Customers who machine steel and aluminium housings can't keep up with deburring by hand, and chips stay behind in the cross-holes.
We want to offer them a high-pressure waterjet deburring machine, and expect to build 20 a year.

1. Jets: at least 600 bar and 50 l/min at the nozzle.
2. Parts: up to 300 × 300 mm, 200 mm high and 200 kg with fixture. Outer edges, broad faces, and cross-holes in bores from 20 mm diameter and down to 80 mm deep, all in one clamping.
3. Loading: by an operator or a robot, always at the same place, 900 to 1,200 mm above the floor, while the previous part is being worked. At most 5 s from the last jet on one part to the first on the next.
4. Safety: EN 1829-1 and EN 60204-1. At most 80 dB(A) at 1 m.
5. Water: reused, at least 1,700 litres so that fines settle, never above 40 °C, with 2 % rust inhibitor kept up without hand mixing. Chips are emptied once a day, without opening the working space.
6. Hall supplies: 400 V 50 Hz on two feeds, fused at 160 A and 63 A; air at 6 bar and fresh water at 4 bar, each in 28 mm pipe; cooling water in 42 mm pipe.
7. Space: 6.2 × 5.2 m and 3.8 m high with doors shut. At most 10 t filled, on a plain hall floor without foundations. Everything comes in through a gate 3.0 m wide and 3.3 m high.
8. Cost: no more than €350,000 to build.
9. Our means: sheet-metal work, welding, machining, painting and assembly in house. Regular suppliers cover castings, forgings, gears, heat treatment, grinding, mouldings, extrusions, rubber, plastics, hydraulics and controls.

# The design

**1. What 600 bar costs in current and heat**

600 bar at 50 l/min is 50 kW of water power. Hoses and valves take some pressure, so I set the pump to 690 bar and about 59 l/min, or 68 kW. A 75 kW motor draws 133 A, and the small pumps 10.5 A more. The next size, 90 kW, would need about 133 · 90/75 + 10.5 = 170 A, too much for the 160 A feed. So 75 kW it is, with little in reserve.

Nearly all of that power ends as heat. It would warm 2,000 litres by 68/(2,000 · 4.19) = 0.008 K/s, or 29 K an hour. The plant therefore needs a cooler on the hall's cooling water.

**2. Three modules, because of the gate**

One common base would be 5.5 × 4.6 m and could not pass a 3 m gate. I split the plant into tank, pump unit and cell, joined by pipes and cables; those between tank and pump unit run over a bridge of aluminium profile. A tank under the cell would save floor: 1,700 litres over 2.4 × 2.5 m is only 0.28 m deep. But the table's drive and the frame stand there, and sludge would be out of reach. Tank and pump unit stand in line, with the cell beside them. Twelve levelling feet replace foundations.

**3. Loading while the jets run**

A shuttle with two tables loads alternately at its left and right ends, and its guides lie among the chips. I use a turntable of Ø1,280 with two rotary tables, 350 from its axis. The loading place never changes, and one slewing ring sits dry under the disc.

- A partition on the disc separates the loading bay from the wet chamber. Its top, at 1,430 mm, lies above the highest jet at 1,407.
- The servo gives 740 N m and 109°/s. For an estimated 120 kg m² with two full loads, half a turn takes 180/109 + 1.9/(740/120) = 2.0 s.
- A spring-driven pin locks the disc. The lift door of the bay stays locked until that pin is home.
- Parts rest at 1,055 mm.

**4. Three jets, always connected**

A tool changer would open a 690 bar joint at every change. Three vertical slides, 200 mm apart, carry a straight jet, a rotating lance and a fan. Each has its own valve, and they share one pump, which also saves money. The lance is Ø14 for 110 mm from its tip, with its side jets 7 mm up, so it works 103 mm deep. All three have about 3.8 mm² of opening.

A robot arm in the chamber would need sealed joints and a pressure hose that follows every one of them. I put a gantry over the chamber roof, so rails and screws stay dry. Travel is 600 × 400 × 350 mm, and the rotary table turns each part of the workpiece within reach. Jet reaction is 0.983 kg/s · 371 m/s = 365 N, against 1,350 N of thrust on each axis. The same servo motor serves five linear axes and both rotary tables, for cost.

**5. A crank pump**

An oil-driven intensifier loses about a fifth on the way: 75 kW would leave 60 kW, or 52 l/min at 690 bar. A crank pump wastes less.

- Three plungers of Ø24 and 105 stroke at 427 rpm sweep 3 · 452 · 105 · 427 = 61 l/min. Each pushes with 452 mm² · 69 MPa = 31 kN.
- Gears of 19 and 66 teeth keep the mean plunger speed at 1.5 m/s. Driven directly at 1,485 rpm it would be 5.2 m/s.
- The head is a forged block of 420 stainless. Stuffing boxes, plugs and valve block are 17-4PH.
- The delivery pipe is cold-drawn 316, 22 × 5. At the relief valve's 760 bar its bore sees √3 · 76 · 121/(121 − 36) = 187 MPa.
- Pump and motor stand on a skid on rubber buffers. Only hoses and cables join it to the enclosure, whose doors and two of its walls are lined with 20 mm foam.

**6. Getting water and chips back**

The loading height puts the chamber's outlet at only 678 mm, while the tank is filled to 1,780. Water therefore runs down a Ø110 pipe into a small lift tank, through one of two chip baskets, and is pumped up. In the main tank, a bag filter feeds the clean side, and surplus spills back over a weir. A twin filter of 10 µm protects the plungers. A doser driven by the fresh water itself adds inhibitor.

The tank's walls are 3 mm 304 sheet with 40 mm ribs: three rows on the long walls, one round the end walls. The worst field is the lower half of an end wall. It spans 494 mm and sees at most 0.0105 · 494²/(2 · 3²) = 142 MPa, against a yield of about 210. Without ribs the long walls would span about 1,150 mm and yield.

**7. How each family is made at 20 a year**

- Sheet (tank, chamber, cladding, doors): laser and press brake, no tools to pay for. Pans get relieved corners that are welded shut.
- Frames: sawn S235 tube, mainly 200 × 120 × 8 in the cell. Rail pads are welded on with stock, stress-relieved, and then machined in line.
- Crankcase: grey iron on a milled foam pattern, since 20 castings don't pay for a permanent one.
- Connecting rods and caps: 60 of each a year, so sand-cast ductile iron from a pattern, with 2° of draft.
- Crank and pinion shafts, gears and crossheads: turned, hobbed where they have teeth, hardened and ground.
- Bought: motors, gearboxes, slewing ring, rails, ball screws, bearings, plungers, packings, valves, jet tips, hoses, filters, cooler, doser, small pumps, guard locks and controls.

**8. Order of assembly**

1. Weld and machine the cell frame; fit the swivel drive.
2. Slide in the chamber from the front; add column, disc, rotary tables, partition and chamber front.
3. Fit manifold and jet valves, then rails, gantry, carrier and the three spindles.
4. Add cabinet and pillars, wire the cell, then add bay door and cladding.
5. Build the pump, align it with the motor on the skid, and slide that into its enclosure. Add switch box, walls and roof.
6. Lower the tank into its tray; fit pumps, filter and doser.
7. Set up the modules; add bridge, cooler, pipes and lift tank. Wire the rest, hang the remaining doors, flush and proof-test.

**9. Check against the brief**

1. Jets: the pump is laid out for 690 bar and 59 l/min. The 8 mm hose costs about 13 bar; pressure at the nozzle is to be tested.
2. Parts: size met, with 345 mm between rests and raised tips. The tables are laid out for 250 kg. Upright bores met: Ø14 lance, 103 mm deep. Level bores and the underside missed: the tools come only from above, so these need a second clamping. Before release, each rotary table must get a tilting axis, and a fixture that holds the part clear of it, to turn these faces to the jets. Room under the raised jets, reach, load, loading height, change time and cost have to be worked out. Deburring quality is to be tested.
3. Loading: always at one place, met. For a robot, the signals to its control aren't in the model yet and must be added. Parts rest at 1,055 mm now; whether they stay below 1,200 with the tilting axes must be checked. The change isn't shown to stay within 5 s: the raised tips, at 1,400, lie below the partition's top, so the tools must draw back too. Lifting 350 mm and backing 200, then returning, adds 2 · 550/500 = 2.2 s to the turn's 2.0, before ramps and pin. Which moves can overlap has to be worked out, then tested.
4. Standards: missed at the pump unit, the rest to be assessed. The pump unit's doors have interlocks but no guard locks; fixed guards cover the coupling and plungers behind them, but not the 690 bar hose. Before release, the doors must get guard locks that open only once the hose's pressure is gone. Two things have to be worked out: a seat for the locks, since no post stands where two doors meet and the emergency stop's cable runs under the top rail at the second pair; and a safe signal that the pressure is gone, since the pressure sensor reports only to the controller. The cell's service door has its guard lock, but needs the same signal before that may open. The model still lacks the pump unit's guard locks and this signal, as well as the tilting axes and their fixture from point 2 and the robot's signals from point 3. Noise: to be tested; the cell has no lining. Its level at 1 m has to be worked out first, and the cladding lined if that exceeds 80 dB(A).
5. Water: 1.12 · 1.59 · 1.12 m, or about 2,000 litres against 1,700, met. Temperature: the cooler must take 13 K out of 75 l/min to carry off 68 kW; the buyer must be asked how warm the cooling water is and how much there is, then to be tested. 2 % dosing: to be tested; the doser's range is 0.3 to 5 %. Chips: the baskets lift out beside the cell, met; whether 13 litres last a day is to be tested.
6. Supplies: about 144 A of 160 and 40 A of 63, met. Pipes of 28 and 42 mm, met.
7. Space: about 5.5 × 4.6 × 3.4 m within 6.2 × 5.2 × 3.8, met. The widest module, the cell, is about 2.6 m wide, and none is higher than 2.95 m; the gate is 3.0 × 3.3 m, met. Mass is estimated at 8.4 t filled; to be weighed.
8. Cost: not costed; parts and hours have to be added up against €350,000 before release. One pump for three tools, one servo type for seven axes, and sheet and castings without costly tooling serve it.

Trade-offs I accept, save the tray, which stays open:

- The plungers take 70 kW at full speed before friction, so the inverter will trim the speed at 690 bar.
- The tray under the tank holds about 850 litres, not the whole filling. It must be enlarged, or the buyer asked whether the hall's floor holds back the rest.
- The clamps supplied suit plates 30 mm thick with a window in the middle. Other parts need their own fixture.
- The axes are greased by hand.

design.py (build123d, millimetres) builds the pieces and their assembly, and ends with product, the parts list, where each made piece names the folder of its shop programs. Its other words: bodies: what moves as one, the first standing still; joins: how the copies of a body hold; joints: a tree, each at 0 in the pose drawn; loops: pins that close a linkage; couples: gears, screws, belts and cables; cables: drawn only; order: each copy with the way it comes from, and how far; show: about six seconds of the product at work; slings: cloth or cord fast to two bodies; yearly: how many are made in a year; spec: the ratings, loads, sizes and flows of such a product; drives: what moves each axis; tools: tool points with their payload; harnesses: wires and cables with their ends, holds and runs, cut to length; fills: oil, gas, sand, potting or vacuum in a vessel, not drawn. Part 1 of 13:

FILE: design.py
"""High-pressure waterjet deburring plant: water tank with dosing, 690 bar pump unit, and the CNC cell with its swivel table."""
import functools
import math

from build123d import *


# ---- Sizes: tank and dosing
TRAY_W, TRAY_L, TRAY_H, TRAY_Z = 1250, 1720, 410, 110
FOOT_W, FOOT_H, FOOT_WALL, FOOT_L, PAD_D, PAD_T = 120, 80, 5, 250, 120, 22
TRAY_FEET = [(x, y) for x in (125, 1095) for y in (60, 1630)]
TANK_T, TANK_X0, TANK_Y0, TANK_W, TANK_L = 3, 15, 15, 1130, 1600
TANK_X1, TANK_Y1 = TANK_X0 + TANK_W, TANK_Y0 + TANK_L
TANK_XM, TANK_YM = TANK_X0 + TANK_W / 2, TANK_Y0 + TANK_L / 2
SILL_Z, KEEL_Z, LID_Z, SIDE_TOP, END_TOP = 700, 608, 1860, 1890, 2090
LID_T, LEG_W, LEG_T, LEG_TOP = 8, 80, 4, 805
WEIR_Y, WEIR_TOP, WEIR_RIB_ZS, KEEL_T, RIB_WALL, POST_WALL = 1050, 1780, (1050, 1480), 5, 3, 4
RIB, RIB_NOSE, RIB_ZS, BELT_Z = 40, 65, (878, 1550), 1225
LONG_RIB_L, SHORT_RIB_L = 1550, 530
COVER_D, COVER_PCD, COVER_HOLE, COVER_Z = 510, 470, 400, 1215
DRAIN_X, DRAIN_Y, DRAIN_Z = -55, 780, 642
GUARD_Y0, GUARD_L, GUARD_X = 730, 400, -138
SUMP_X, SUMP_Y, SUMP_W, SUMP_L, SUMP_H = 435, 560, 670, 530, 335
POST_XS, POST_FRONT, POST_TOP, POST_BOLT_ZS = (330, 1095), -27, 2680, (1278, 1350, 1988, 2060)
CROSSBAR_X0, CROSSBAR_L, CROSSBAR_Z = 5, 1180, 2260
HOOD_X, HOOD_Z, HOOD_W, HOOD_H, HOOD_FRONT = 705, 2548, 860, 265, -250
COOLER_X, COOLER_PORT_X, COOLER_PORT_Z = 759.5, 259.5, 46
DOSER_X, DOSER_Y, DOSER_Z, MAINS_X, DOSED_X = 198, -107, 1814, 46, 485
FEED_PUMP, FILTER_PUMP, PUMP_OUTLET = (155, 1150, 37), (285, 335, 242), 207  # x, y and the outlet's bearing; its reach
BARREL_PUMP, LEVEL_SENSOR = (275, 920), (150, 935)
BAG_FILTER, CLEAN_PROBE, FILLING_HATCH, RETURN_INLET, RETURN_Y, RETURN_Z = (940, 1330), (560, 1300), (720, 340), (1080, 400), 1500, 1990
SPILL_X, SPILL_Y, SPILL_W, SPILL_L, SPILL_Z0, SPILL_TOP, SPILL_FLARE, SPILL_FOOT_T, SPILL_FOOT_L = 1745, 505, 920, 800, 70, 530, 35, 4, 580
MAINS_L, RISER_L = 520, 610  # the straight lengths of press pipe 28 and 35; the hall's pipes take over at the open ends

# ---- Sizes: pipe bridge
PROFILE, BRIDGE_XS, BRIDGE_Z = 40, (450, 830), 2780
BRIDGE_Y0, BRIDGE_L, BRIDGE_POST_YS, RUNG_YS = 580, 2220, (620, 2780, 3150), (665, 1700, 2735)
LOW_BAR_Y, LOW_BAR_Z, LOW_POST_XS = 1825, 2590, (240, 450, 830)
CLAMP_H, CLAMP_PITCH = 24, 52
ROOF_PIPE_Y, AIR_X, AIR_Y, STUB_Z = 2180, 560, 3030, 2050
DUCT, DUCT_WALL, DUCT_Z, RISER_Y, RISER_Z0, GUSSET, GUSSET_T = 60, 4, 2330, 635, 2050, 80, 15

# ---- Sizes: high-pressure unit
UNIT_X0, UNIT_Y0, UNIT_Y1, UNIT_TOP = -20, 1745, 3895, 2105
UNIT_X1, PLINTH_X1 = 1302, 1308
PLINTH_X0, PLINTH_TOP, PLINTH_T, UNIT_FOOT_YS = -35, 440, 4, (2210, 3440)
SKIN, DOOR_DEPTH, DOOR_GAP, DOOR_Z0 = 2, 30, 4, 464
UNIT_SEAMS = (1775, 2425, 2790, 3010, 3460, 3865)
WINDOW_W, WINDOW_H, WINDOW_R, WINDOW_Z, WINDOW_YS = 240, 340, 70, 1625, (2100, 2608, 3665)
HANDLE_Z, HANDLE_IN = 1090, 40
CAM_T, CAM_RAMP, KEEPER_RAMP, KEEPER_LUG = 4, 3.5, 12, 18
FRAME_TUBE = 40
BEARER_H, BUFFER_H, SKID_BEAM_H, SKID_T, SKID_XS, SKID_Y0, SKID_L = 60, 55, 160, 20, (250, 1100), 1830, 2010
SKID_TOP = TRAY_Z + PLINTH_T + BEARER_H + BUFFER_H + SKID_BEAM_H + SKID_T
MOTOR_H, MOTOR_A, MOTOR_FEET, MOTOR_Y = 280, 457, (190, 558), 2736  # IEC 280S B3
GEAR_M, PINION_TEETH, WHEEL_TEETH, GEAR_CENTRES = 5, 19, 66, 222.5
BACKLASH, TOOTH_TOLERANCE = 0.2, 0.1  # each gear's teeth are drawn so much thinner, and may be so much thicker than drawn
HELIX = math.degrees(math.acos(GEAR_M * (PINION_TEETH + WHEEL_TEETH) / 2 / GEAR_CENTRES))  # right-handed on the wheel, left-handed on the pinion
PINION_D, WHEEL_D = (GEAR_M * count / math.cos(math.radians(HELIX)) for count in (PINION_TEETH, WHEEL_TEETH))
PUMP_X, PUMP_Y, MOTOR_Z = 960, 2130, SKID_TOP + SKID_BEAM_H + MOTOR_H
PUMP_Z = MOTOR_Z - GEAR_CENTRES
STROKE, ROD_L, PLUNGER_D, CYLINDER_YS, THROWS = 105, 260, 24, (-110, 0, 110), (0, 120, 240)
CASE_Y0, CASE_Y1, CASE_WALL, CASE_PAD, CASE_BACK, CASE_FRONT, CASE_TOP = -235, 315, 25, 7, 200, -640, 325
PIN_D, PIN_W, WEB_D, SHELL_D, BIG_END_W, SMALL_END, BUSH_D, SHANK_T, CAST_STOCK, DRAFT = 80, 56, 195, 85, 55, 40, 44, 30, 2.5, 2
HEAD_L, HEAD_W, HEAD_H, VALVE_X, GALLERY_Z = 200, 370, 250, -785, 73
VALVE_OUTLET, VALVE_OUTLET_Z = 80, 50
JET_BAR, JET_FORCE = 690, 365  # at 59 l/min
CONE, SEAT_RIM, STUD_GAP, STUD_SHORT = 1 / math.tan(math.radians(30)), 5, 2, 3  # the cone seats of all ports at that pressure
FILTER_Y, FILTER_TOP, SURPLUS_Z, SURPLUS_BORE = 2880, 900, 1170, 12
BOX_X, BOX_Y, BOX_W, BOX_H, BOX_BACK, BOX_FRONT = 535, 3530, 620, 1600, -25, 405  # the switch box, from its mounting plate

# ---- Sizes: cell
CELL_X0, CELL_W, CELL_FRONT, CELL_BACK, CELL_TOP = 2950, 2400, -270, 2230, 2460
CELL_X, CELL_X1 = CELL_X0 + CELL_W / 2, CELL_X0 + CELL_W
CELL_NOSE = [(-10, CELL_TOP), (CELL_FRONT, 2020), (CELL_FRONT, 475), (-95, 100)]  # y, z down the front
PILLAR_W, SEAM_Y, SEAM_Z, LOW_SEAM_Y, PANEL_Z0 = 550, 630, 960, -55, 160
CLAD_SCREW_ZS, LEFT_POST_YS = (520, 995, 1467, 1941, 2400), (920, 1125, 2210)
RIGHT_POST_YS = (1470, 2210)
CABINET_TOP, CABINET_EAVE = 2900, 2735
CABINET_SEAM = 2400  # between two widths of sheet, welded and ground flush
CABINET_BACK, CABINET_DOOR_W, CABINET_DOOR_ZS = 2830, 900, (500, 2400)
SERVICE_YS, SERVICE_ZS, HATCH_Y, HATCH_Z = (672, 1426), (960, 2300), 1030, 1270  # the door reaches from post to post, and opens the chamber and the axes over it
HINGE_IN, SERVICE_X = 160, CELL_X1 - SKIN  # it has no pane, and lies flush with the posts, which carry its hinges and keeper
PANEL_FLANGE, TOP_FLANGE = 25, 40
VALVE_COVER_YS, VALVE_COVER_ZS = (1620, LEFT_POST_YS[2]), CLAD_SCREW_ZS[::3]  # a fitter gets in here, over the pipes, to reach the jet valves
WALL_PIPE_Z, JET_PIPE, AIR_PIPE = 1100, (2800, 130), (2870, 187)  # x along the wall, y into it
OUTFALL_X, OUTFALL_Y, OUTFALL_Z, OUTFALL_L, FALL = 2800, -180, 678, 1940, 4.7
SHELF_X, SHELF_W, SHELF_L, SHELF_T, SHELF_Z0, SHELF_TOP = 3220, 520, 400, 3, 875, 1000
LIFT_X, LIFT_Y, LIFT_W, LIFT_H = 2570, 1950, 700, 375
TABLE_Y, TABLE_D, TABLE_Z, TABLE_T, STATION_R, FACE_D = 480, 1280, 950, 20, 350, 400
BEAM_W, BEAM_H, BEAM_WALL, BASE_Z, BASE_Y0 = 120, 200, 8, 410, -50
CROSS_VS, COLUMN_VS, WAY_U, WAY_Z = (-250, 250, 1150, 1690, 2280), (1150, 1690), 680, 1840  # v runs back from the swivel axis, u across
CELL_FOOT_YS, CELL_FOOT_WALL, BED_T = (122, TABLE_Y + COLUMN_VS[1]), 20, 27
RING_M, RING_TEETH, SWIVEL_TEETH, RING_H, SWIVEL_RATIO, ROTARY_RATIO = 5, 99, 18, 56, 20, 50
CHAMBER_U, CHAMBER_V, CHAMBER_T, BASIN_Z, BASIN_TOP, CHAMBER_TOP, PARTITION_TOP, WELL_D = 1150, 970, 3, 612, 900, 1600, 1430, 960
X_TRAVEL, Y_TRAVEL, Z_TRAVEL, TOOL_US, LEAD = 600, 400, 350, (-200, 0, 200), 10
RAIL_FOOT, BLOCK_TOP, SUPPORT_FOOT, MOTOR_SEAT = -9, 31, -34, -125  # from a ball screw's axis and shoulder
GANTRY_V, GANTRY_Z, GANTRY_L, GANTRY_W, GANTRY_H = 690, 2090, 1280, 200, 300
Z_SHOULDER, CARRIER_Z0, BRACKET_Z, QUILL_Z0, TIP_Z, BELT_CENTRES = 2156, 1610, 2185, 1550, 1400, 100
RAIL_W, RAIL_PITCH, RAIL_END, DATUM_W, DATUM_H, DAMPER_T = 23, 60, 15, 8.5, 4, 10
INDEX_R, INDEX_PIN, INDEX_STROKE, CLAMP_STROKE, NOSE_THREAD, PART_T = 258, 13, 20, 20, (30, 1.5), 30
MANIFOLD_U, HOSE_TIE_ZS, INDEX_TIE_U, BEAM_TIE_US = -340, (1330, 950, 570), -325, (-90, 290, 670)

UP, DOWN, LEFT, RIGHT, FRONT, BACK = (0, 0, 1), (0, 0, -1), (-1, 0, 0), (1, 0, 0), (0, -1, 0), (0, 1, 0)
CUT, KEEP, HERE, WAYS = Mode.SUBTRACT, Mode.INTERSECT, Location(), {"X": RIGHT, "Y": BACK, "Z": UP}


# ---- Places
def facing(point, way, across=None):
    """A place whose z points along way, and whose x along across."""
    return Plane(point, x_dir=across or (BACK if abs(way[0]) > 0.99 else RIGHT), z_dir=way).location


def ring(circle, count, start=0, z=0):
    return [Rot(0, 0, start + k * 360 / count) * Pos(circle / 2, 0, z) for k in range(count)]


def within(frames, places):
    return [frame * place for frame in frames for place in places]


def seen_from(frame, places):
    return [frame.inverse() * place for place in places]


def spot(place, x=0, y=0, z=0):
    return [round(v, 3) for v in (place * Pos(x, y, z)).position]


def way_of(place, way=UP):
    return [round(v, 5) + 0.0 for v in (place * Pos(*way)).position - place.position]


# ---- Features: each adds to, or cuts, the part that is being built
def block(x0, x1, y0, y1, z0, z1, mode=Mode.ADD):
    with Locations(((x0 + x1) / 2, (y0 + y1) / 2, (z0 + z1) / 2)):
        Box(abs(x1 - x0), abs(y1 - y0), abs(z1 - z0), mode=mode)


def sketch(axis, corners, level=0):
    """A face square to the axis, from corners (u, v) or (u, v, radius): X has y, z; Y has x, z; Z has x, y."""
    points = [Vector({"X": (level, *c[:2]), "Y": (c[0], level, c[1]), "Z": (*c[:2], level)}[axis]) for c in corners]
    turns = []
    for k, (corner, p) in enumerate(zip(corners, points)):
        if len(corner) < 3 or not corner[2]:
            turns.append((p,))
            continue
        a, b = (points[k - 1] - p).normalized(), (points[(k + 1) % len(points)] - p).normalized()
        half = math.acos(a.dot(b)) / 2
        reach = corner[2] / math.tan(half)
        turns.append((p + a * reach, p + (a + b).normalized() * (corner[2] / math.sin(half) - corner[2]), p + b * reach))
    edges = []
    for before, turn in zip(turns[-1:] + turns, turns):
        if (turn[0] - before[-1]).length > 1e-5:
            edges.append(Edge.make_line(before[-1], turn[0]))
        if len(turn) == 3:
            edges.append(Edge.make_three_point_arc(*turn))
    return Face(Wire(edges))


def prism(axis, corners, start, end, mode=Mode.ADD, at=HERE):
    extrude(at * sketch(axis, corners, start), end - start, dir=way_of(at, WAYS[axis]), mode=mode)


def turned(profile, mode=Mode.ADD, at=HERE):
    """Revolves a closed profile of (radius, z) about the z of a place."""
    add(at * Solid.revolve(sketch("Y", profile), 360, Axis.Z), mode=mode)


def stepped(start, steps, bore=0, mode=Mode.ADD, at=HERE):
    """A shaft or sleeve from z = start through steps of (diameter, z at which it ends)."""
    profile, z = [(bore / 2, start)], start
    for d, end in steps:
        profile += [(d / 2, z), (d / 2, end)]
        z = end
    turned([*profile, (bore / 2, z)], mode, at)


def drill(places, d, depth, start=0):
    """Holes that run down the z of each place, from start to depth under it. A tapped hole has its thread's diameter."""
    bit = Solid.make_cylinder(d / 2, depth - start, Plane((0, 0, -depth)))
    add([place * bit for place in places], mode=CUT)


def tap(places, size, depth, start=0):
    """Blind threads, with the core hole three pitches deeper. size: a metric diameter, or (diameter, pitch)."""
    d, pitch = size if isinstance(size, tuple) else (size, PITCHES[size])
    drill(places, d, depth, start)
    drill(places, core_hole(d, pitch), depth + 3 * pitch, start)


def cone_tip(size, depth, bore):
    """How far under a high-pressure port's mouth the sides of its 60 degree seat meet."""
    return depth + 3 * size[1] + (bore + SEAT_RIM) / 2 * CONE


def cone_port(places, size, depth, bore):
    """Threads that only draw: under each lies a 60 degree seat round the bore, on which the stud's nose seals, metal to metal."""
    tap(places, size, depth)
    for place in places:
        turned([(0, -cone_tip(size, depth, bore)), *((r, -depth - 3 * size[1]) for r in ((bore + SEAT_RIM) / 2, 0))], CUT, place)


def cone_stud(size, depth, bore, at=HERE):
    """The stud for such a port: its nose bears on a band 1 wide, while its shoulder stays STUD_GAP clear."""
    r, tip, end = bore / 2, -cone_tip(size, depth, bore), STUD_SHORT - depth
    band = [(u, tip + u * CONE) for u in (r + 0.5, r + 1.5)]
    turned([(0, band[0][1]), *band, (r + 1.5, end), (size[0] / 2, end), (size[0] / 2, STUD_GAP), (0, STUD_GAP)], at=at)


def core_hole(d, pitch):
    return round(d - pitch + 0.01, 1) if d - pitch < 13 else round((d - pitch) * 2) / 2


def rect(w, h, r=0, u=0, v=0):
    return [(u + a * w / 2, v + b * h / 2, r) for a, b in ((-1, -1), (1, -1), (1, 1), (-1, 1))]


def hexagon(flats):
    return [(flats / math.sqrt(3) * math.cos(k * math.pi / 3), flats / math.sqrt(3) * math.sin(k * math.pi / 3)) for k in range(6)]


def folded(line, t, r=None):
    """The section of a bent sheet: line is one of its faces, the metal lies to the left of it, r is the inside radius."""
    r, near, far = r or t, [], []
    ways = [(Vector(b) - Vector(a)).normalized() for a, b in zip(line, line[1:])]
    for point, a, b in zip(line, ways[:1] + ways, ways + ways[-1:]):
        turn, shift = a.cross(b).Z, Vector(-a.Y - b.Y, a.X + b.X) * (t / (1 + a.dot(b)))
        radii = (0, 0) if abs(turn) < 1e-9 else (r + t, r) if turn > 0 else (r, r + t)
        near.append((*point, radii[0]))
        far.append((point[0] + shift.X, point[1] + shift.Y, radii[1]))
    return near + far[::-1]


def pan(w, l, h, t, at=HERE, flare=0):  # without the weld beads in its corners
    """A sheet of w by l on z = 0 with four sides folded up to h, inside radius t; the corners are relieved and welded shut."""
    halves = []
    for a, b, axis, other in ((w / 2, l / 2, "Y", "X"), (l / 2, w / 2, "X", "Y")):
        side = [(b - 2 * t, 0), (b - 2 * t, 2 * t), (b - t - 0.2, 2 * t), (b - t - 0.2 + flare, h)]
        with BuildPart() as half:
            prism(axis, folded([(-a - flare, h), (-a, 0), (a, 0), (a + flare, h)], t), -b - flare, b + flare)
            prism(other, side + [(-u, v) for u, v in side[::-1]], -a - flare - 1, a + flare + 1, KEEP)
        halves.append(at * half.part)
    add(halves)


def box_tube(w, h, wall, start, end, axis="Z"):
    prism(axis, rect(w, h, 2 * wall), start, end)
    prism(axis, rect(w - 2 * wall, h - 2 * wall, wall), start, end, CUT)


def slot_section():
    """Aluminium profile 40 x 40 with four slots I8 round its core hole."""
    slot = [(4.1, 21), (4.1, 15.5), (10, 15.5), (10, 13.5), (4.25, 7.75)]
    with BuildSketch(mode=Mode.PRIVATE) as section:
        RectangleRounded(PROFILE, PROFILE, 4)
        with PolarLocations(0, 4):
            Polygon(*slot[::-1], *((-u, v) for u, v in slot), align=None, mode=CUT)
        Circle(3.4, mode=CUT)
    return section.sketch.face()


def slot_profile(length, tapped=True):
    """From z = 0; its core is tapped M8 at both ends."""
    extrude(slot_section(), length, UP)
    if tapped:
        drill([Pos(0, 0, length), facing((0, 0, 0), DOWN)], 8, 26)


def bent_pipe(route, d, wall, radius):
    with BuildLine() as path:
        FilletPolyline(*[tuple(p) for p in route], radius=radius)
    with BuildSketch(Plane(tuple(route[0]), z_dir=Vector(*route[1]) - Vector(*route[0]))) as section:
        Circle(d / 2)
        Circle(d / 2 - wall, mode=CUT)
    sweep(section.sketch, path.wire())


def teeth(module, count, z0, z1, start=0, helix=0):
    """A gear of 20 degrees, with the middle of a tooth at the angle start at half its width; its roots are rounded as the hob's tip leaves them."""
    stretch = 1 / math.cos(math.radians(helix))
    pitch, pressure, nose = stretch * module * count / 2, math.atan(stretch * math.tan(math.radians(20))), module / 4
    base, tip, half = pitch * math.cos(pressure), pitch + module, stretch * (math.pi * module / 2 - BACKLASH) / 2
    twist = math.degrees((z1 - z0) * math.tan(math.radians(helix)) / pitch)

    def involute(r):
        angle = math.acos(min(base / r, 1))
        return r, half / pitch + math.tan(pressure) - pressure - math.tan(angle) + angle

    def trochoid(lean):
        spoke = Vector(pitch - module - nose * math.cos(lean), module * math.tan(lean) + nose * math.sin(lean))
        return spoke.length, (half + module * (math.tan(pressure) + math.tan(lean)) + nose / math.cos(pressure)) / pitch - math.atan2(spoke.Y, spoke.X)

    def point(k, side, r, angle):
        angle = math.radians(start - twist / 2) + k * math.tau / count + side * angle
        return Vector(r * math.cos(angle), r * math.sin(angle), z0)

    low, edges = trochoid(math.pi / 2 - pressure)[0], []
    flank = [involute(low + (tip - low) * f) for f in (0, 0.12, 0.35, 0.65, 1)]
    root = [trochoid(math.radians(lean)) for lean in (0, 30, 50, 62)] + flank[:1]
    for k in range(count):
        edges += [Edge.make_spline([point(k, side, *p) for p in curve]) for curve in (root, flank) for side in (-1, 1)]
        edges += [Edge.make_three_point_arc(*(point(k, side, *flank[-1]) for side in (-1, 0, 1))), Edge.make_line(point(k, 1, *root[0]), point(k + 1, -1, *root[0]))]
    face, width = Face(Wire(edges)), (0, 0, z1 - z0)
    add(Solid.extrude_linear_with_rotation(face, (0, 0, z0), width, twist) if helix else Solid.extrude(face, width))


def keyseat(axis, outline, floor, top, radius):
    """A closed keyway to DIN 6885, with this radius round its floor."""
    seat = Solid.extrude(sketch(axis, outline, floor), Vector(WAYS[axis]) * (top - floor))
    add(seat.fillet(radius, seat.faces().sort_by(Axis((0, 0, 0), WAYS[axis]))[0].edges()), mode=CUT)


def parallel_key(axis, width, height, length):
    with BuildPart() as part:
        prism(axis, rect(width, length, width / 2), 0, height)
        chamfer(part.faces().filter_by(Axis((0, 0, 0), WAYS[axis])).edges(), 0.6)
    return part.part


def grooves(d, zs, width, depth):
    """Rings cut into a round of this diameter."""
    for z in zs:
        stepped(z - width / 2, [(d + 1, z + width / 2)], d - 2 * depth, CUT)


def fins(inner, outer, count, thick, z0, z1, leave=()):
    fin = Solid.make_box(outer - inner + 2, thick, z1 - z0, Plane((inner - 2, -thick / 2, z0)))
    add([place * fin for k, place in enumerate(ring(0, count)) if k not in leave])


# ---- Standard fasteners. Those on the pump set and on all that moves go in with thread locker, those through a wet wall with sealant; neither is drawn
CAP_HEADS = {5: (8.5, 4), 6: (10, 5), 8: (13, 6), 10: (16, 8), 12: (18, 10), 16: (24, 14), 20: (30, 17)}  # head, key
BUTTON_HEADS = {5: (9.5, 3), 6: (10.5, 4), 8: (14, 5)}
HEXAGONS = {6: (10, 5.2, 4), 8: (13, 6.8, 5.3), 10: (16, 8.4, 6.4), 12: (18, 10.8, 7.5), 16: (24, 14.8, 10), 20: (30, 18, 12.5)}  # flats, nut, head


@functools.cache
def make_fastener(name):
    standard, size = name.split(" M")
    d, length = (*map(int, size.split("x")), 0)[:2]
    with BuildPart() as part:
        if standard == "ISO4762":
            stepped(-length, [(d, 0), (CAP_HEADS[d][0], d)])
            prism("Z", hexagon(CAP_HEADS[d][1]), 0.45 * d, d, CUT)
        elif standard == "ISO7380":
            r = BUTTON_HEADS[d][0] / 2
            turned([(0, -length), (d / 2, -length), (d / 2, 0), (r, 0), (r, 0.1 * d), (0.8 * r, 0.36 * d), (0.48 * r, 0.55 * d), (0, 0.55 * d)])
            prism("Z", hexagon(BUTTON_HEADS[d][1]), 0.2 * d, d, CUT)
        elif standard == "ISO4017":
            stepped(-length, [(d, 0)])
            prism("Z", hexagon(HEXAGONS[d][0]), 0, HEXAGONS[d][2])
        elif standard == "ISO4032":
            prism("Z", hexagon(HEXAGONS[d][0]), 0, HEXAGONS[d][1])
            Hole(d / 2)
        elif standard == "DIN1587":
            prism("Z", hexagon(HEXAGONS[d][0]), 0, 0.8 * d)
            turned([(0, 0), (0.75 * d, 0), (0.75 * d, 2 * d, 0.7 * d), (0, 2 * d)])
            drill([Pos(0, 0, 1.4 * d)], d, 1.4 * d)
        else:
            stepped(-length, [(d, 0)])
    return part.part


def make_o_ring(name):
    bore, cord = map(float, name.split()[1].split("x"))
    with BuildPart() as part:
        Torus((bore + cord) / 2, cord / 2)
    return part.part


def o_ring_groove(d, z, width=4.2, play=0.04):
    """The corners of a groove for a cord of 3, on a spigot that enters a bore d: the ring is squeezed by a fifth."""
    return [((d - play) / 2, z - width / 2), (d / 2 - 2.4, z - width / 2), (d / 2 - 2.4, z + width / 2), ((d - play) / 2, z + width / 2)]


# ---- The parts list: each piece with its entry, the places of its copies, and the bodies that carry them
STAINLESS, BRIGHT = ("stainless steel 304", "brushed stainless steel"), ("stainless steel 316", "stainless steel")
WHITE, FRAME_STEEL, GALVANISED = ("steel DC01", "#d8dbd9 paint"), ("mild steel S235", "#c4c7c5 paint"), ("galvanised steel DX51D", "zinc steel")
ANODISED, ALUMINIUM, SHAFT_STEEL = ("aluminium 6063-T6", "aluminium"), ("aluminium 6061-T6", "aluminium"), ("alloy steel 42CrMo4", "steel")
PUMP_IRON, RUBBER, FOAM = ("cast iron GJL-300", "#27508c paint"), ("rubber EPDM", "black rubber"), ("foam", "dark grey rubber")
SPONGE = ("foam", "black rubber")  # closed-cell EPDM
STEEL_UNIT, STAINLESS_UNIT = ("steel", "steel"), ("stainless steel", "stainless steel")
BLACK_UNIT, BLACK_PLASTIC, GREY_PVC = ("aluminium and steel", "black paint"), ("PA6-GF30", "black plastic"), ("PVC", "#30363c plastic")
PITCHES = {5: 0.8, 6: 1, 8: 1.25, 10: 1.5, 12: 1.75, 16: 2, 20: 2.5}
G_HALF, G_ONE, G_DRAIN, G_FOUR = (20.96, 1.814), (33.25, 2.309), (41.91, 2.309), (113.03, 2.309)
FASTENERS = {"ISO4762": "Cap screw", "ISO7380": "Button screw", "ISO4017": "Hex screw", "ISO4032": "Hex nut"}
PIECES, PLACES, COPIES, BODIES, JOINS = {}, {}, {}, {"ground": []}, []


def enter(name, entry, places, body, line=None):
    """body: one name, or several that share the copies evenly in turn. line: the line of the parts list, where several uses share it."""
    line, places, bodies = line or name, places if isinstance(places, list) else [places], body if isinstance(body, list) else [body]
    earlier = PLACES.get(line, [])
    PIECES[line], PLACES[line], COPIES[name] = entry, earlier + places, [f"{line}-{len(earlier) + k + 1}" for k in range(len(places))]
    for k, copy in enumerate(COPIES[name]):
        carrier = bodies[k * len(bodies) // len(places)]
        if carrier != "ground":
            BODIES.setdefault(carrier, []).append(copy)


def made(name, stock, places=HERE, body="ground", **more):
    enter(name, {"folder": name.lower().replace(" ", "_"), "material": stock[0], "finish": stock[1], **more}, places, body)


def bought(name, sold_as, stock, grams, places=HERE, body="ground", line=None, **more):
    enter(name, {"bought": sold_as, "material": stock[0], "finish": stock[1], "grams": grams, **more}, places, body, line)


def standard(name, size, places, body="ground", line=None):
    """Screws and nuts have one line of the parts list for each size, whatever they are used for."""
    norm, _, sizes = size.partition(" ")
    looks = {"material": "rubber NBR", "finish": "black rubber"} if norm == "ORING" else {"finish": "stainless steel"}
    enter(name, {"bought": size, **looks}, places, body, f"{FASTENERS[norm]} {sizes}" if norm in FASTENERS else line)


def copies(name, *numbers):
    """The copies of a piece, or of a fastener in one use: all of them, or those with these numbers. A list of copies stays as it is."""
    if isinstance(name, list):
        return name
    return [COPIES[name][k - 1] for k in numbers] or COPIES.get(name, [name])


def whole(*names, number=1):
    """One copy of each of these pieces, such as the parts of a bought unit."""
    return [f"{name}-{number}" for name in names]


def join(how, first, second):
    """Joins copies in turn; the shorter list is shared out evenly over the longer."""
    a, b = copies(first), copies(second)
    count = max(len(a), len(b))
    JOINS.extend([a[k * len(a) // count], b[k * len(b) // count], how] for k in range(count))


def thread(male, size, z0, z1, at=HERE):
    d, pitch = size if isinstance(size, tuple) else (size, PITCHES[size])
    return {"male": male, "d": d, "pitch": pitch, "from": spot(at, z=z0), "to": spot(at, z=z1)}


def tapped(places, size, depth, start=0):
    return [thread(False, size, -start, -depth, place) for place in places]


def placed(name, shape):
    return [place * shape for place in PLACES[name]]


# ======== Tank in its drip tray
MOUNT_Z, MOUNT_STUD = TRAY_Z - FOOT_H, 48
UNIT_XM, UNIT_YM = (PLINTH_X0 + PLINTH_X1) / 2, (UNIT_Y0 + UNIT_Y1) / 2
UNIT_FOOT_L, UNIT_MOUNT_X = 200, 570
MOUNTS = [Pos(x, y, MOUNT_Z) for x, y in TRAY_FEET + [(UNIT_XM + s * UNIT_MOUNT_X, y) for y in UNIT_FOOT_YS for s in (-1, 1)]]
TRAY, SPANNER_WINDOW = Pos(TRAY_W / 2, TRAY_L / 2, TRAY_Z), rect(120, 52, 6, 0, 3)
GUARD_STUDS = [facing((TANK_X0 - RIB, GUARD_Y0 + along, 868), LEFT) for along in (30, GUARD_L / 2, GUARD_L - 30)]
GUARD_BOLTS = [facing((0, stud.position.Y, 503), LEFT) for stud in GUARD_STUDS[::2]]


def make_machine_mount():
    with BuildPart() as part:
        turned([(0, -MOUNT_Z), (PAD_D / 2, -MOUNT_Z), (PAD_D / 2, PAD_T - 4 - MOUNT_Z, 5), (24, PAD_T - MOUNT_Z), (10, PAD_T - MOUNT_Z), (10, MOUNT_STUD), (0, MOUNT_STUD)])
        prism("Z", hexagon(30), PAD_T - MOUNT_Z, 0)  # lower nut
    return part.part


def make_tray():
    with BuildPart() as part:
        pan(TRAY_W, TRAY_L, TRAY_H, TANK_T)
        drill(seen_from(TRAY, GUARD_BOLTS), 6.6, TANK_T)
    return part.part


def make_tray_sump():
    with BuildPart() as part:
        pan(SUMP_W, SUMP_L, SUMP_H, TANK_T)
    return part.part


def make_tray_foot():
    with BuildPart() as part:
        box_tube(FOOT_W, FOOT_H, FOOT_WALL, -FOOT_L / 2, FOOT_L / 2, "X")
        prism("Y", SPANNER_WINDOW, -FOOT_W, FOOT_WALL + 1 - FOOT_W / 2, CUT)
        drill([HERE], 22, FOOT_H)
    return part.part


bought("Machine mount", "flat levelling mount 120, hard pad of 80 Shore, stud M20 with thin lower nut, 1500 kg", ("steel", "#e3c545 paint"), 1500, MOUNTS, threads=[thread(True, 20, 0, MOUNT_STUD)])
standard("Mount nut", "ISO4032 M20", within(MOUNTS[:4], [Pos(0, 0, FOOT_WALL)]))
made("Tray", STAINLESS, TRAY)
made("Tray foot", STAINLESS, [Pos(x, y, TRAY_Z - FOOT_H / 2) for x, y in TRAY_FEET])
made("Tray sump", STAINLESS, Pos(SUMP_X, SUMP_Y, TRAY_Z + TANK_T))
join("weld", "Tray foot", "Tray")
join("weld", "Tray sump", "Tray")

COVER = facing((TANK_X0, TANK_YM, COVER_Z), LEFT)
COVER_BOLTS = ring(COVER_PCD, 6, 30)
COVER_SECTION = [(0, 14), (185, 14), (198, 0), (COVER_D / 2, 0), (COVER_D / 2, 8, 5), (212, 8, 12), (192, 22, 25), (0, 22)]
DRAIN = facing((TANK_X0, DRAIN_Y, DRAIN_Z), LEFT)
SOCKETS = [facing((171, TANK_Y0, 1143), FRONT), Pos(*LEVEL_SENSOR, LID_Z)]
TANK_INSIDE = rect(TANK_W - 2 * TANK_T, TANK_L - 2 * TANK_T, TANK_T, TANK_XM, TANK_YM)
FLOOR_END_Z = SILL_Z + 6


def tank_shell(end, inward):
    """One end wall with half of each long wall; the long walls are lower, and follow the floor down to its keel."""
    line = [(TANK_X0, TANK_YM), (TANK_X0, end), (TANK_X1, end), (TANK_X1, TANK_YM)]
    bend = end + inward * 2 * TANK_T
    prism("Z", folded(line[::inward], TANK_T), KEEL_Z - 5, END_TOP)
    prism("X", [(end - inward, SILL_Z), (bend, SILL_Z), (bend, SILL_Z - RIB), (TANK_YM, KEEL_Z - 5), (TANK_YM, 0), (end - inward, 0)], 0, TRAY_W, CUT)
    for x in (TANK_X0, TANK_X1):
        block(x - 2 * TANK_T, x + 2 * TANK_T, 0, TRAY_L, SIDE_TOP, END_TOP, CUT)
    drill([COVER], COVER_HOLE, TANK_T)


def make_tank_front_shell():
    with BuildPart() as part:
        tank_shell(TANK_Y0, 1)
        drill([DRAIN], 36, TANK_T)
        drill(SOCKETS[:1], 22, TANK_T)
    return part.part


def make_tank_rear_shell():
    with BuildPart() as part:
        tank_shell(TANK_Y1, -1)
        for x, inward in ((TANK_X0, 1), (TANK_X1, -1)):
            prism("Y", [(x, END_TOP - 30), (x + inward * 30, END_TOP), (x, END_TOP)], TANK_YM, TRAY_L, CUT)
    return part.part


def make_tank_floor():
    x0, x1, y0, y1 = TANK_X0 + TANK_T, TANK_X1 - TANK_T, TANK_Y0 + TANK_T, TANK_Y1 - TANK_T
    with BuildPart() as part:
        prism("X", folded([(y0, FLOOR_END_Z), (TANK_YM, KEEL_Z), (y1, FLOOR_END_Z)], KEEL_T), x0, x1)
        chamfer(part.edges().filter_by(lambda edge: abs(edge.length - KEEL_T) < 0.01), TANK_T)
    return part.part


def make_weir():  # the clean side spills over it to the dirty side
    slope = (FLOOR_END_Z - KEEL_Z) / (TANK_L / 2 - TANK_T)
    foot = KEEL_Z + slope * (WEIR_Y + TANK_T - TANK_YM) + KEEL_T * math.hypot(1, slope)
    with BuildPart() as part:
        block(TANK_X0 + TANK_T, TANK_X1 - TANK_T, WEIR_Y, WEIR_Y + TANK_T, foot, LID_Z - LID_T)
        prism("Y", rect(800, 200, 20, TANK_XM, WEIR_TOP + 100), WEIR_Y, WEIR_Y + TANK_T, CUT)
        drill([facing((TANK_XM, WEIR_Y, foot + 15), FRONT)], 10, TANK_T)  # the clean side drains through it
    return part.part


def make_tank_leg():
    with BuildPart() as part:
        prism("Z", folded([(-LEG_T, LEG_W - LEG_T), (-LEG_T, -LEG_T), (LEG_W - LEG_T, -LEG_T)], LEG_T, 2 * TANK_T), 0, LEG_TOP - TRAY_Z - TANK_T)
    return part.part


def make_tank_tie():
    with BuildPart() as part:
        box_tube(RIB, RIB, 2, 2 * TANK_T - TANK_W / 2, TANK_W / 2 - 2 * TANK_T, "X")
    return part.part


def rib(length, first, last):
    """A tube along x that lies on the wall y = RIB / 2 for this length; its outer face is longer by first and last at the two ends."""
    with BuildPart() as part:
        box_tube(RIB, RIB, RIB_WALL, -length / 2 - RIB, length / 2 + RIB, "X")
        prism("Z", [(-length / 2 - first, -RIB / 2), (length / 2 + last, -RIB / 2), (length / 2, RIB / 2), (-length / 2, RIB / 2)], -RIB, RIB, KEEP)
    return part.part


def make_long_rib():
    return rib(LONG_RIB_L, -RIB_NOSE, -RIB_NOSE)


def make_end_belt_rib():
    return rib(TANK_W, RIB, RIB)


def make_side_belt_rib():
    return rib(TANK_L, RIB, RIB)


def make_short_belt_rib():
    return rib(SHORT_RIB_L, RIB, -RIB_NOSE)


def make_rib_cap():
    with BuildPart() as part:
        prism("Z", rect(RIB - 1, 75, 3), 0, 2)
    return part.part


def rib_end(length, side):
    return facing((side * (length - RIB_NOSE) / 2, 0, 0), tuple(Vector(side * RIB, -RIB_NOSE, 0).normalized()), UP)


def make_sensor_socket():  # G1/2 port
    with BuildPart() as part:
        turned([(G_HALF[0] / 2, 0), (15, 0), (15, 15.5), (14.5, 16), (G_HALF[0] / 2, 16)])
    return part.part


def make_socket_plug():
    with BuildPart() as part:
        stepped(-12, [(G_HALF[0], 0), (26, 4)])
        prism("Z", hexagon(10), -4, 4, CUT)
    return part.part


ON_LEFT, ON_RIGHT = Pos(TANK_X0 - RIB / 2, TANK_YM) * Rot(0, 0, -90), Pos(TANK_X1 + RIB / 2, TANK_YM) * Rot(0, 0, 90)
LONG_RIBS = within([ON_LEFT, ON_RIGHT], [Pos(0, 0, z) for z in RIB_ZS])
made("Tank front shell", STAINLESS)
made("Tank rear shell", STAINLESS)
made("Tank floor", STAINLESS)
made("Weir", STAINLESS)
made("Tank leg", STAINLESS, [Pos(x, y, TRAY_Z + TANK_T) * Rot(0, 0, 90 * k) for k, (x, y, _) in enumerate(rect(TANK_W, TANK_L, 0, TANK_XM, TANK_YM))])
made("Tank tie", STAINLESS, [Pos(TANK_XM, y, z - RIB / 2) for y, z in ((TANK_Y0 + RIB / 2, SILL_Z), (TANK_Y1 - RIB / 2, SILL_Z), (520, LID_Z - LID_T), (820, LID_Z - LID_T))]
     + [Pos(TANK_XM, WEIR_Y - RIB / 2, z) for z in WEIR_RIB_ZS])  # the last two back the weir, which then stands a full clean side against an empty dirty one
made("Long rib", STAINLESS, LONG_RIBS)
made("End belt rib", STAINLESS, [Pos(TANK_XM, TANK_Y0 - RIB / 2, BELT_Z), Pos(TANK_XM, TANK_Y1 + RIB / 2, BELT_Z) * Rot(0, 0, 180)])
made("Side belt rib", STAINLESS, ON_RIGHT * Pos(0, 0, BELT_Z))
made("Short belt rib", STAINLESS, [ON_LEFT * Pos(0, 0, BELT_Z) * Rot(0, turn, 0) * Pos((SHORT_RIB_L - TANK_L) / 2) for turn in (180, 0)])
made("Rib cap", BRIGHT, within(LONG_RIBS, [rib_end(LONG_RIB_L, s) for s in (-1, 1)]) + within(PLACES["Short belt rib"], [rib_end(SHORT_RIB_L, 1)]))
made("Sensor socket", BRIGHT, SOCKETS)
SCREW_PLUG, HALF_INCH_STUD = ("screw plug G1/2 with sealing edge, stainless, 1000 bar", STAINLESS_UNIT, 45), [thread(True, G_HALF, 0, -12)]
bought("Socket plug", *SCREW_PLUG, SOCKETS[0] * Pos(0, 0, 16), threads=HALF_INCH_STUD)
SHELLS = ["Tank front shell-1", "Tank rear shell-1"]
for first, second in (SHELLS, ("Tank floor", SHELLS), ("Weir", SHELLS[1]), ("Weir", "Tank floor"), (copies("Tank tie", 5, 6), "Weir"),
                      ("Tank leg", SHELLS), ("Tank leg", "Tray"), (copies("Tank tie", 1, 2), "Tank leg"),
                      ("Long rib", SHELLS[0]), ("Long rib", SHELLS[1]), ("End belt rib", SHELLS), ("Side belt rib", SHELLS), ("Short belt rib", SHELLS),
                      (copies("Rib cap")[:8], "Long rib"), (copies("Rib cap", 9, 10), "Short belt rib")):
    join("weld", first, second)


# ---- Cleanout cover, drain and its guard
def make_cleanout_flange():
    with BuildPart() as part:
        stepped(0, [(COVER_D, 12)], COVER_HOLE)
        drill(COVER_BOLTS, 10, 0, -12)
    return part.part


def make_cleanout_gasket():
    with BuildPart() as part:
        stepped(0, [(COVER_D, 4)], COVER_HOLE)
        drill(COVER_BOLTS, 11, 0, -4)
    return part.part


def make_cleanout_cover():
    with BuildPart() as part:
        turned(COVER_SECTION)
        drill(COVER_BOLTS, 11, 0, -8)
    return part.part


def make_drain_socket():
    with BuildPart() as part:
        turned([(18, 0), (25, 0), (25, 33.5), (24.5, 34), (G_DRAIN[0] / 2, 34), (G_DRAIN[0] / 2, 14), (21.2, 14), (21.2, 9), (18, 9)])  # G1 1/4 port
    return part.part


def make_drain_elbow():
    reach = TANK_X0 - DRAIN_X
    with BuildPart() as part:
        bent_pipe([(0, 0, 16), (0, 0, reach), (70, 0, reach)], G_DRAIN[0], 4, 28)
    return part.part


def ball_valve(length, d, port, bore, socket):
    """The body along z about the ball, with the stem's neck toward +x."""
    stepped(-length / 2, [(d - 12, -length / 4), (d, length / 4), (d - 12, length / 2)])
    for z in (-length / 2, length / 2 - 14):
        prism("Z", hexagon(d - 8), z, z + 14)
    stepped(0, [(22, d / 2 + 10)], at=facing((0, 0, 0), RIGHT))
    drill([Pos(0, 0, length / 2)], bore, length)
    drill([Pos(0, 0, length / 2), facing((0, 0, -length / 2), DOWN)], port, socket)
    stepped(-0.65 * bore - 0.1, [(1.5 * bore + 0.2, 0.65 * bore + 0.1), (10.1, d)], mode=CUT, at=facing((0, 0, 0), RIGHT))


def valve_lever(d, bore, reach, shut):
    """Ball, stem and lever of that valve; the lever lies along the ball's bore."""
    stem = facing((0, 0, 0), RIGHT, BACK if shut else UP)
    stepped(-0.65 * bore, [(1.5 * bore, 0.65 * bore), (10, d / 2 + 14)], at=stem)
    prism("Z", rect(reach + 24, 24, 10, reach / 2), d / 2 + 12, d / 2 + 20, at=stem)
    drill([stem * facing((bore, 0, 0), RIGHT)], bore, 2 * bore)


def make_drain_valve():
    with BuildPart() as part:
        ball_valve(110, 66, G_DRAIN[0], 28, 18)
    return part.part


def make_drain_valve_lever():
    with BuildPart() as part:
        valve_lever(66, 28, 50, True)
    return part.part


def make_drain_guard():
    with BuildPart() as part:
        prism("Y", folded([(0, 488), (0, 550), (GUARD_X + 2, 550), (GUARD_X + 2, 714), (TANK_X0 - RIB, 843), (TANK_X0 - RIB, 883)], 2), GUARD_Y0, GUARD_Y0 + GUARD_L)
        drill(GUARD_STUDS + GUARD_BOLTS, 7, 0, -2)
    return part.part


def make_guard_stud():
    with BuildPart() as part:
        stepped(0, [(6, 20)])
    return part.part


DRAIN_VALVE = facing((DRAIN_X, DRAIN_Y + 107, DRAIN_Z), BACK, UP)
made("Cleanout flange", STAINLESS, COVER)
made("Cleanout gasket", SPONGE, COVER * Pos(0, 0, 12))
made("Cleanout cover", ("aluminium 6061-T6", "black paint"), COVER * Pos(0, 0, 14.7))  # it squeezes the gasket by a third
standard("Cleanout stud", "ROD M10x35", within([COVER * Pos(0, 0, 35)], COVER_BOLTS))
standard("Cleanout nut", "DIN1587 M10", within([COVER * Pos(0, 0, 22.7)], COVER_BOLTS))
made("Drain socket", BRIGHT, DRAIN)
bought("Drain elbow", "elbow G1 1/4, male ends, stainless", STAINLESS_UNIT, 400, DRAIN,
       threads=[thread(True, G_DRAIN, 16, 34), thread(True, G_DRAIN, 52, 70, facing((0, 0, TANK_X0 - DRAIN_X), RIGHT))])
bought("Drain valve", "ball valve G1 1/4, stainless", STAINLESS_UNIT, 1100, DRAIN_VALVE, threads=[thread(False, G_DRAIN, -55, -37)])
bought("Drain valve lever", "ball valve G1 1/4, stainless", ("stainless steel", "#2d5f9e plastic"), 250, DRAIN_VALVE, "drain lever")
made("Drain guard", STAINLESS)
bought("Guard stud", "weld stud M6 x 20, stainless", ("stainless steel 304", "stainless steel"), 5, GUARD_STUDS, threads=[thread(True, 6, 0, 20)])
standard("Guard bolt", "ISO4762 M6x20", within(GUARD_BOLTS, [facing((0, 0, -TANK_T), DOWN)]))
standard("Guard nut", "ISO4032 M6", within(GUARD_STUDS + GUARD_BOLTS, [Pos(0, 0, 2)]))
for first, second in (("Cleanout flange", SHELLS), ("Drain socket", SHELLS[0]), ("Guard stud", "Long rib-1"), ("Cleanout stud", "Cleanout flange")):
    join("weld", first, second)

# ---- Deck with pumps, bag filter and level sensor
TANK_PUMPS = [Pos(x, y, LID_Z) * Rot(0, 0, turn) for x, y, turn in (FEED_PUMP, FILTER_PUMP)]
BARREL, BAG = Pos(*BARREL_PUMP, LID_Z) * Rot(0, 0, -30), Pos(*BAG_FILTER, LID_Z) * Rot(0, 0, -90)
BAG_SCREWS, BARREL_SCREWS, BAG_INLET = ring(250, 3, 60, 12), ring(90, 2, 45, 12), 170

DECK_SCREWS = within(TANK_PUMPS, ring(180, 4, 45, 12)) + within([BARREL], BARREL_SCREWS) + within([BAG], BAG_SCREWS)
FILLING_D, FILLING_H, SADDLE_Y = 204, 40, 1150
DOSED_Y, DRIP_X, DRIP_Y, COOLED_Y = 70, 362, 60, 128
PUMP_GLANDS = [facing((-98, y, 180), DOWN) for y in (-60, 60)]


def make_tank_deck():
    with BuildPart() as part:
        prism("Z", TANK_INSIDE, LID_Z - LID_T, LID_Z)
        drill(DECK_SCREWS, 8, 20)
        drill([Pos(*CLEAN_PROBE, LID_Z)], G_HALF[0], LID_T)  # G1/2 port
        for d, spots in ((136, (FEED_PUMP[:2], FILTER_PUMP[:2])), (204, [BAG_FILTER]), (FILLING_D - 4, [FILLING_HATCH]), (43, [BARREL_PUMP]), (22, [LEVEL_SENSOR]),
                         (28.5, [(DOSED_X, DOSED_Y)]), (10.5, [(DRIP_X, DRIP_Y)]), (35.5, [RETURN_INLET, (COOLER_X + COOLER_PORT_X, COOLED_Y)]), (9, [(x, BRIDGE_POST_YS[0]) for x in BRIDGE_XS])):
            drill([Pos(x, y, LID_Z) for x, y in spots], d, LID_T)
    return part.part


def pump_outlet(reach, depth):
    """The branch with its press socket for a 35 pipe, and the passage to it from the intake."""
    stepped(0, [(46, reach)], at=facing((0, 0, 42), RIGHT))
    stepped(16, [(50, 80), (44, 110)], at=Pos(reach))
    drill([Pos(reach, 0, 110)], 35, 25)
    drill([Pos(reach, 0, 110)], 32, 86)
    drill([facing((reach, 0, 42), RIGHT)], 30, reach)
    drill([Pos(0, 0, 60)], 34, 60 + depth)


PUMP_HEAD_ROWS = [(208, 122, 68), (226, 138, 84), (300, 144, 88), (362, 142, 88), (388, 128, 82), (404, 106, 72), (410, 84, 58)]  # z, reach from the motor's axis, half width


def pump_head_outline(z, reach, half):
    """The inverter's housing from above: a crowned front, and flanks that close in on the motor."""
    return sketch("Z", [(-20, -0.8 * half, 6), (-20, 0.8 * half, 6), (12 - reach, half, 0.42 * half), (-reach, 0, 2 * half), (12 - reach, -half, 0.42 * half)], z)


def make_tank_pump():
    """A multistage immersion pump: stages, flange, lantern, finned motor, ribbed fan cowl, and the inverter on its side."""
    with BuildPart() as part:
        turned([(0, -700), (65, -700), (65, 0), (103, 0), (103, 12), (62, 12), (62, 62), (54, 68), (54, 108), (72, 112), (72, 120), (86, 120), (86, 134, 3), (60, 138), (60, 340), (80, 340),
                (80, 412, 14), (0, 412)])
        fins(60, 82, 24, 5, 142, 336)
        grooves(160, (362, 374), 2, 1.5)
        for d in (50, 80, 110):
            stepped(408, [(d + 14, 412)], d, CUT)  # the fan's grille
        loft([pump_head_outline(*row) for row in PUMP_HEAD_ROWS], ruled=True)
        prism("X", rect(84, 44, 8, 0, 328), -150, -134, CUT)  # keypad
        drill([facing((-150, y, z), LEFT) for y, z, _ in rect(84, 50, 0, 0, 265)], 10, 20)  # screws of its lid
        for s in (-1, 1):
            prism("X", rect(52, 32, 6, 0, 88), s * 38, s * 56, CUT)  # the coupling's windows
        for gland in PUMP_GLANDS:
            stepped(-44, [(26, -8), (20, 0)], at=gland)
            prism("Z", hexagon(30), -24, -10, at=gland)
        pump_outlet(PUMP_OUTLET, 700)
        drill(ring(180, 4, 45, 12), 9, 12)
    return part.part


def make_barrel_pump_tube():
    with BuildPart() as part:
        stepped(-1180, [(41, 0), (110, 12), (41, 330), (50, 400)])
        turned([(0, 400), (36, 400), (47, 415, 5), (47, 438, 5), (0, 438)])  # handwheel
        stepped(0, [(38, 40), (48, 58)], at=facing((0, 0, 358), FRONT))  # capped outlet
        drill(BARREL_SCREWS, 9, 12)
    return part.part


def make_barrel_pump_motor():
    with BuildPart() as part:
        turned([(0, 438), (32, 438), (32, 465), (50, 465), (50, 512), (60, 518), (60, 540), (68, 552), (68, 678), (0, 678)])
        fins(68, 75, 24, 4, 556, 674)
        fins(50, 56, 12, 6, 468, 510)
        prism("X", rect(90, 105, 14, 0, 592), 60, 135)  # terminal box
        stepped(512, [(24, 545)], at=Pos(90, -15))
        block(22, 50, -84, -50, 595, 650)  # switch
    return part.part


def make_barrel_pump_cowl():
    with BuildPart() as part:
        turned([(0, 678), (72, 678), (72, 732, 16), (0, 732)])
    return part.part


def make_bag_filter():
    """Its inlet is at the side, so that the clamped lid and the bag lift out with the pipe in place."""
    with BuildPart() as part:
        turned([(0, -720), (100, -720, 40), (100, 0), (138, 0), (138, 12), (102, 12), (102, 80), (110, 80), (110, 104), (102, 104), (102, 130, 22), (0, 130)])
        prism("X", rect(120, 50, 14, 0, 140), -6, 6)  # handle
        prism("X", rect(96, 22, 8, 0, 142), -6, 6, CUT)
        pump_outlet(BAG_INLET, 720)
        drill(BAG_SCREWS, 9, 12)
    return part.part


def make_level_sensor():
    with BuildPart() as part:
        stepped(-1000, [(10, -14), (G_HALF[0], 0), (32, 18)])
        prism("X", rect(80, 66, 12, 0, 51), -58, 58)
    return part.part


def make_filling_collar():
    with BuildPart() as part:
        stepped(0, [(FILLING_D, FILLING_H)], FILLING_D - 4)
        drill(within(ring(FILLING_D, 3, 0, 16), [facing((0, 0, 0), RIGHT)]), 10, 5)  # the tank breathes here
    return part.part


def make_filling_lid():
    with BuildPart() as part:
        pan(FILLING_D + 10, FILLING_D + 10, 22, SKIN)
    return part.part


def make_lifting_lug():
    with BuildPart() as part:
        prism("Y", [(-40, 0), (40, 0), (22, 58, 20), (-22, 58, 20)], -4, 4)
        drill([facing((0, 4, 30), BACK)], 26, 8)
    return part.part


def make_pipe_saddle():
    with BuildPart() as part:
        block(-30, 30, -3, 3, 0, RETURN_Z - LID_Z - 2)
        drill([facing((0, 3, RETURN_Z - LID_Z), BACK)], 35, 6)
    return part.part


BARREL_NAME = "drum pump 41 x 1500 with three-phase gear motor 400 V 0.55 kW"
made("Tank deck", STAINLESS)
bought("Tank pump", "multistage immersion pump 160 l/min 3 bar, 700 deep, motor with inverter 400 V 1.5 kW", (BLACK_UNIT[0], "#3c3f42 paint"), 33000, TANK_PUMPS)
bought("Barrel pump tube", BARREL_NAME, STAINLESS_UNIT, 4200, BARREL)
bought("Barrel pump motor", BARREL_NAME, ("aluminium and steel", "#e8431a paint"), 10500, BARREL)
bought("Barrel pump cowl", BARREL_NAME, BLACK_PLASTIC, 200, BARREL)
bought("Bag filter", "in-tank bag filter size 2, 50 micron, side inlet, clamped lid", STAINLESS_UNIT, 16000, BAG)
standard("Deck screw", "ISO4017 M8x20", DECK_SCREWS)
bought("Level sensor", "level and temperature probe G1/2, 1000 long, 24 V", ("aluminium", "#8fb4d9 paint"), 1300,
       [SOCKETS[1] * Pos(0, 0, 16) * Rot(0, 0, -20), Pos(*CLEAN_PROBE, LID_Z)], threads=[thread(True, G_HALF, 0, -14)])  # dirty side, clean side
made("Filling collar", STAINLESS, Pos(*FILLING_HATCH, LID_Z))
made("Filling lid", STAINLESS, facing((*FILLING_HATCH, LID_Z + FILLING_H + SKIN), DOWN))
made("Lifting lug", STAINLESS, [Pos(TANK_XM + s * 310, 820, LID_Z) for s in (-1, 1)])
made("Pipe saddle", STAINLESS, Pos(RETURN_INLET[0], SADDLE_Y, LID_Z))
join("rests", "Filling lid", "Filling collar")
for first, second in (("Tank deck", SHELLS), (copies("Tank tie", 3, 4), "Tank deck"), ("Weir", "Tank deck"), ("Sensor socket", [SHELLS[0], "Tank deck-1"]),
                      *((name, "Tank deck") for name in ("Filling collar", "Lifting lug", "Pipe saddle"))):
    join("weld", first, second)

# ---- Uprights, and the plate cooler under its drip hood
POST_Z0, COOLER_Y = BELT_Z + RIB / 2, POST_FRONT - TANK_T
PLATE_BOLT_ZS = (2320, 2393)
PLATE_BOLTS = [facing((x, COOLER_Y, z), FRONT) for x in POST_XS for z in PLATE_BOLT_ZS]
CROSSBAR = facing((CROSSBAR_X0, POST_FRONT - PROFILE / 2, CROSSBAR_Z), RIGHT)
CROSSBAR_BOLTS = [facing((x, POST_FRONT - PROFILE, CROSSBAR_Z), FRONT) for x in POST_XS]
SLOT_FLOOR = 27.75  # from a profile's far side: a sunk screw's head bears here
SPACER_SCREW = facing((MAINS_X, POST_FRONT - PROFILE + SLOT_FLOOR, CROSSBAR_Z), BACK)
COOLER = facing((COOLER_X, COOLER_Y, HOOD_Z), BACK)
COOLER_PORTS = [Pos(a * COOLER_PORT_X, b * COOLER_PORT_Z) for b in (-1, 1) for a in (-1, 1)]  # cooling water above, process water below
COOLER_SCREWS = [Pos(x, y, TANK_T) for x, y, _ in rect(300, 100)]
HOOD = facing((HOOD_X, HOOD_FRONT, HOOD_Z), BACK)
HOOD_SCREWS = [facing((HOOD_X + s * u, HOOD_FRONT, z), FRONT) for s in (-1, 1) for u, z in ((375, 2575), (317, 2443))]
HOOD_STAY_Z, DRIP_FRONT = 2456, -185
HOOD_SIDE_SCREWS = [facing((HOOD_X + s * (HOOD_W / 2 + t), y, z), (s, 0, 0)) for s in (-1, 1) for t, y, z in ((3, -140, HOOD_STAY_Z), (0, -230, 2507), (0, -230, 2642))]


def make_post_strip():
    with BuildPart() as part:
        block(-RIB / 2, RIB / 2, -12, 0, 5, END_TOP - POST_Z0 - 5)
        drill([facing((0, 0, z - POST_Z0), BACK) for z in POST_BOLT_ZS], 8, 12)
    return part.part


def make_tank_post():
    with BuildPart() as part:
        box_tube(RIB, 30, POST_WALL, 0, POST_TOP - POST_Z0)
        drill([facing((0, 15, z - POST_Z0), BACK) for z in POST_BOLT_ZS], 9, 30)
        drill([facing((0, 15, z - POST_Z0), BACK) for z in (*PLATE_BOLT_ZS, CROSSBAR_Z)], 8, 30)
        drill([facing((s * 8, -15, BLEED.position.Z - POST_Z0), FRONT) for s in (-1, 1)], 5, POST_WALL)
    return part.part


def make_crossbar():
    with BuildPart() as part:
        slot_profile(CROSSBAR_L, False)
        drill(seen_from(CROSSBAR, [*CROSSBAR_BOLTS, SPACER_SCREW]), 9, PROFILE)
        drill(seen_from(CROSSBAR, [SPACER_SCREW]), 15, 0, -13)
    return part.part
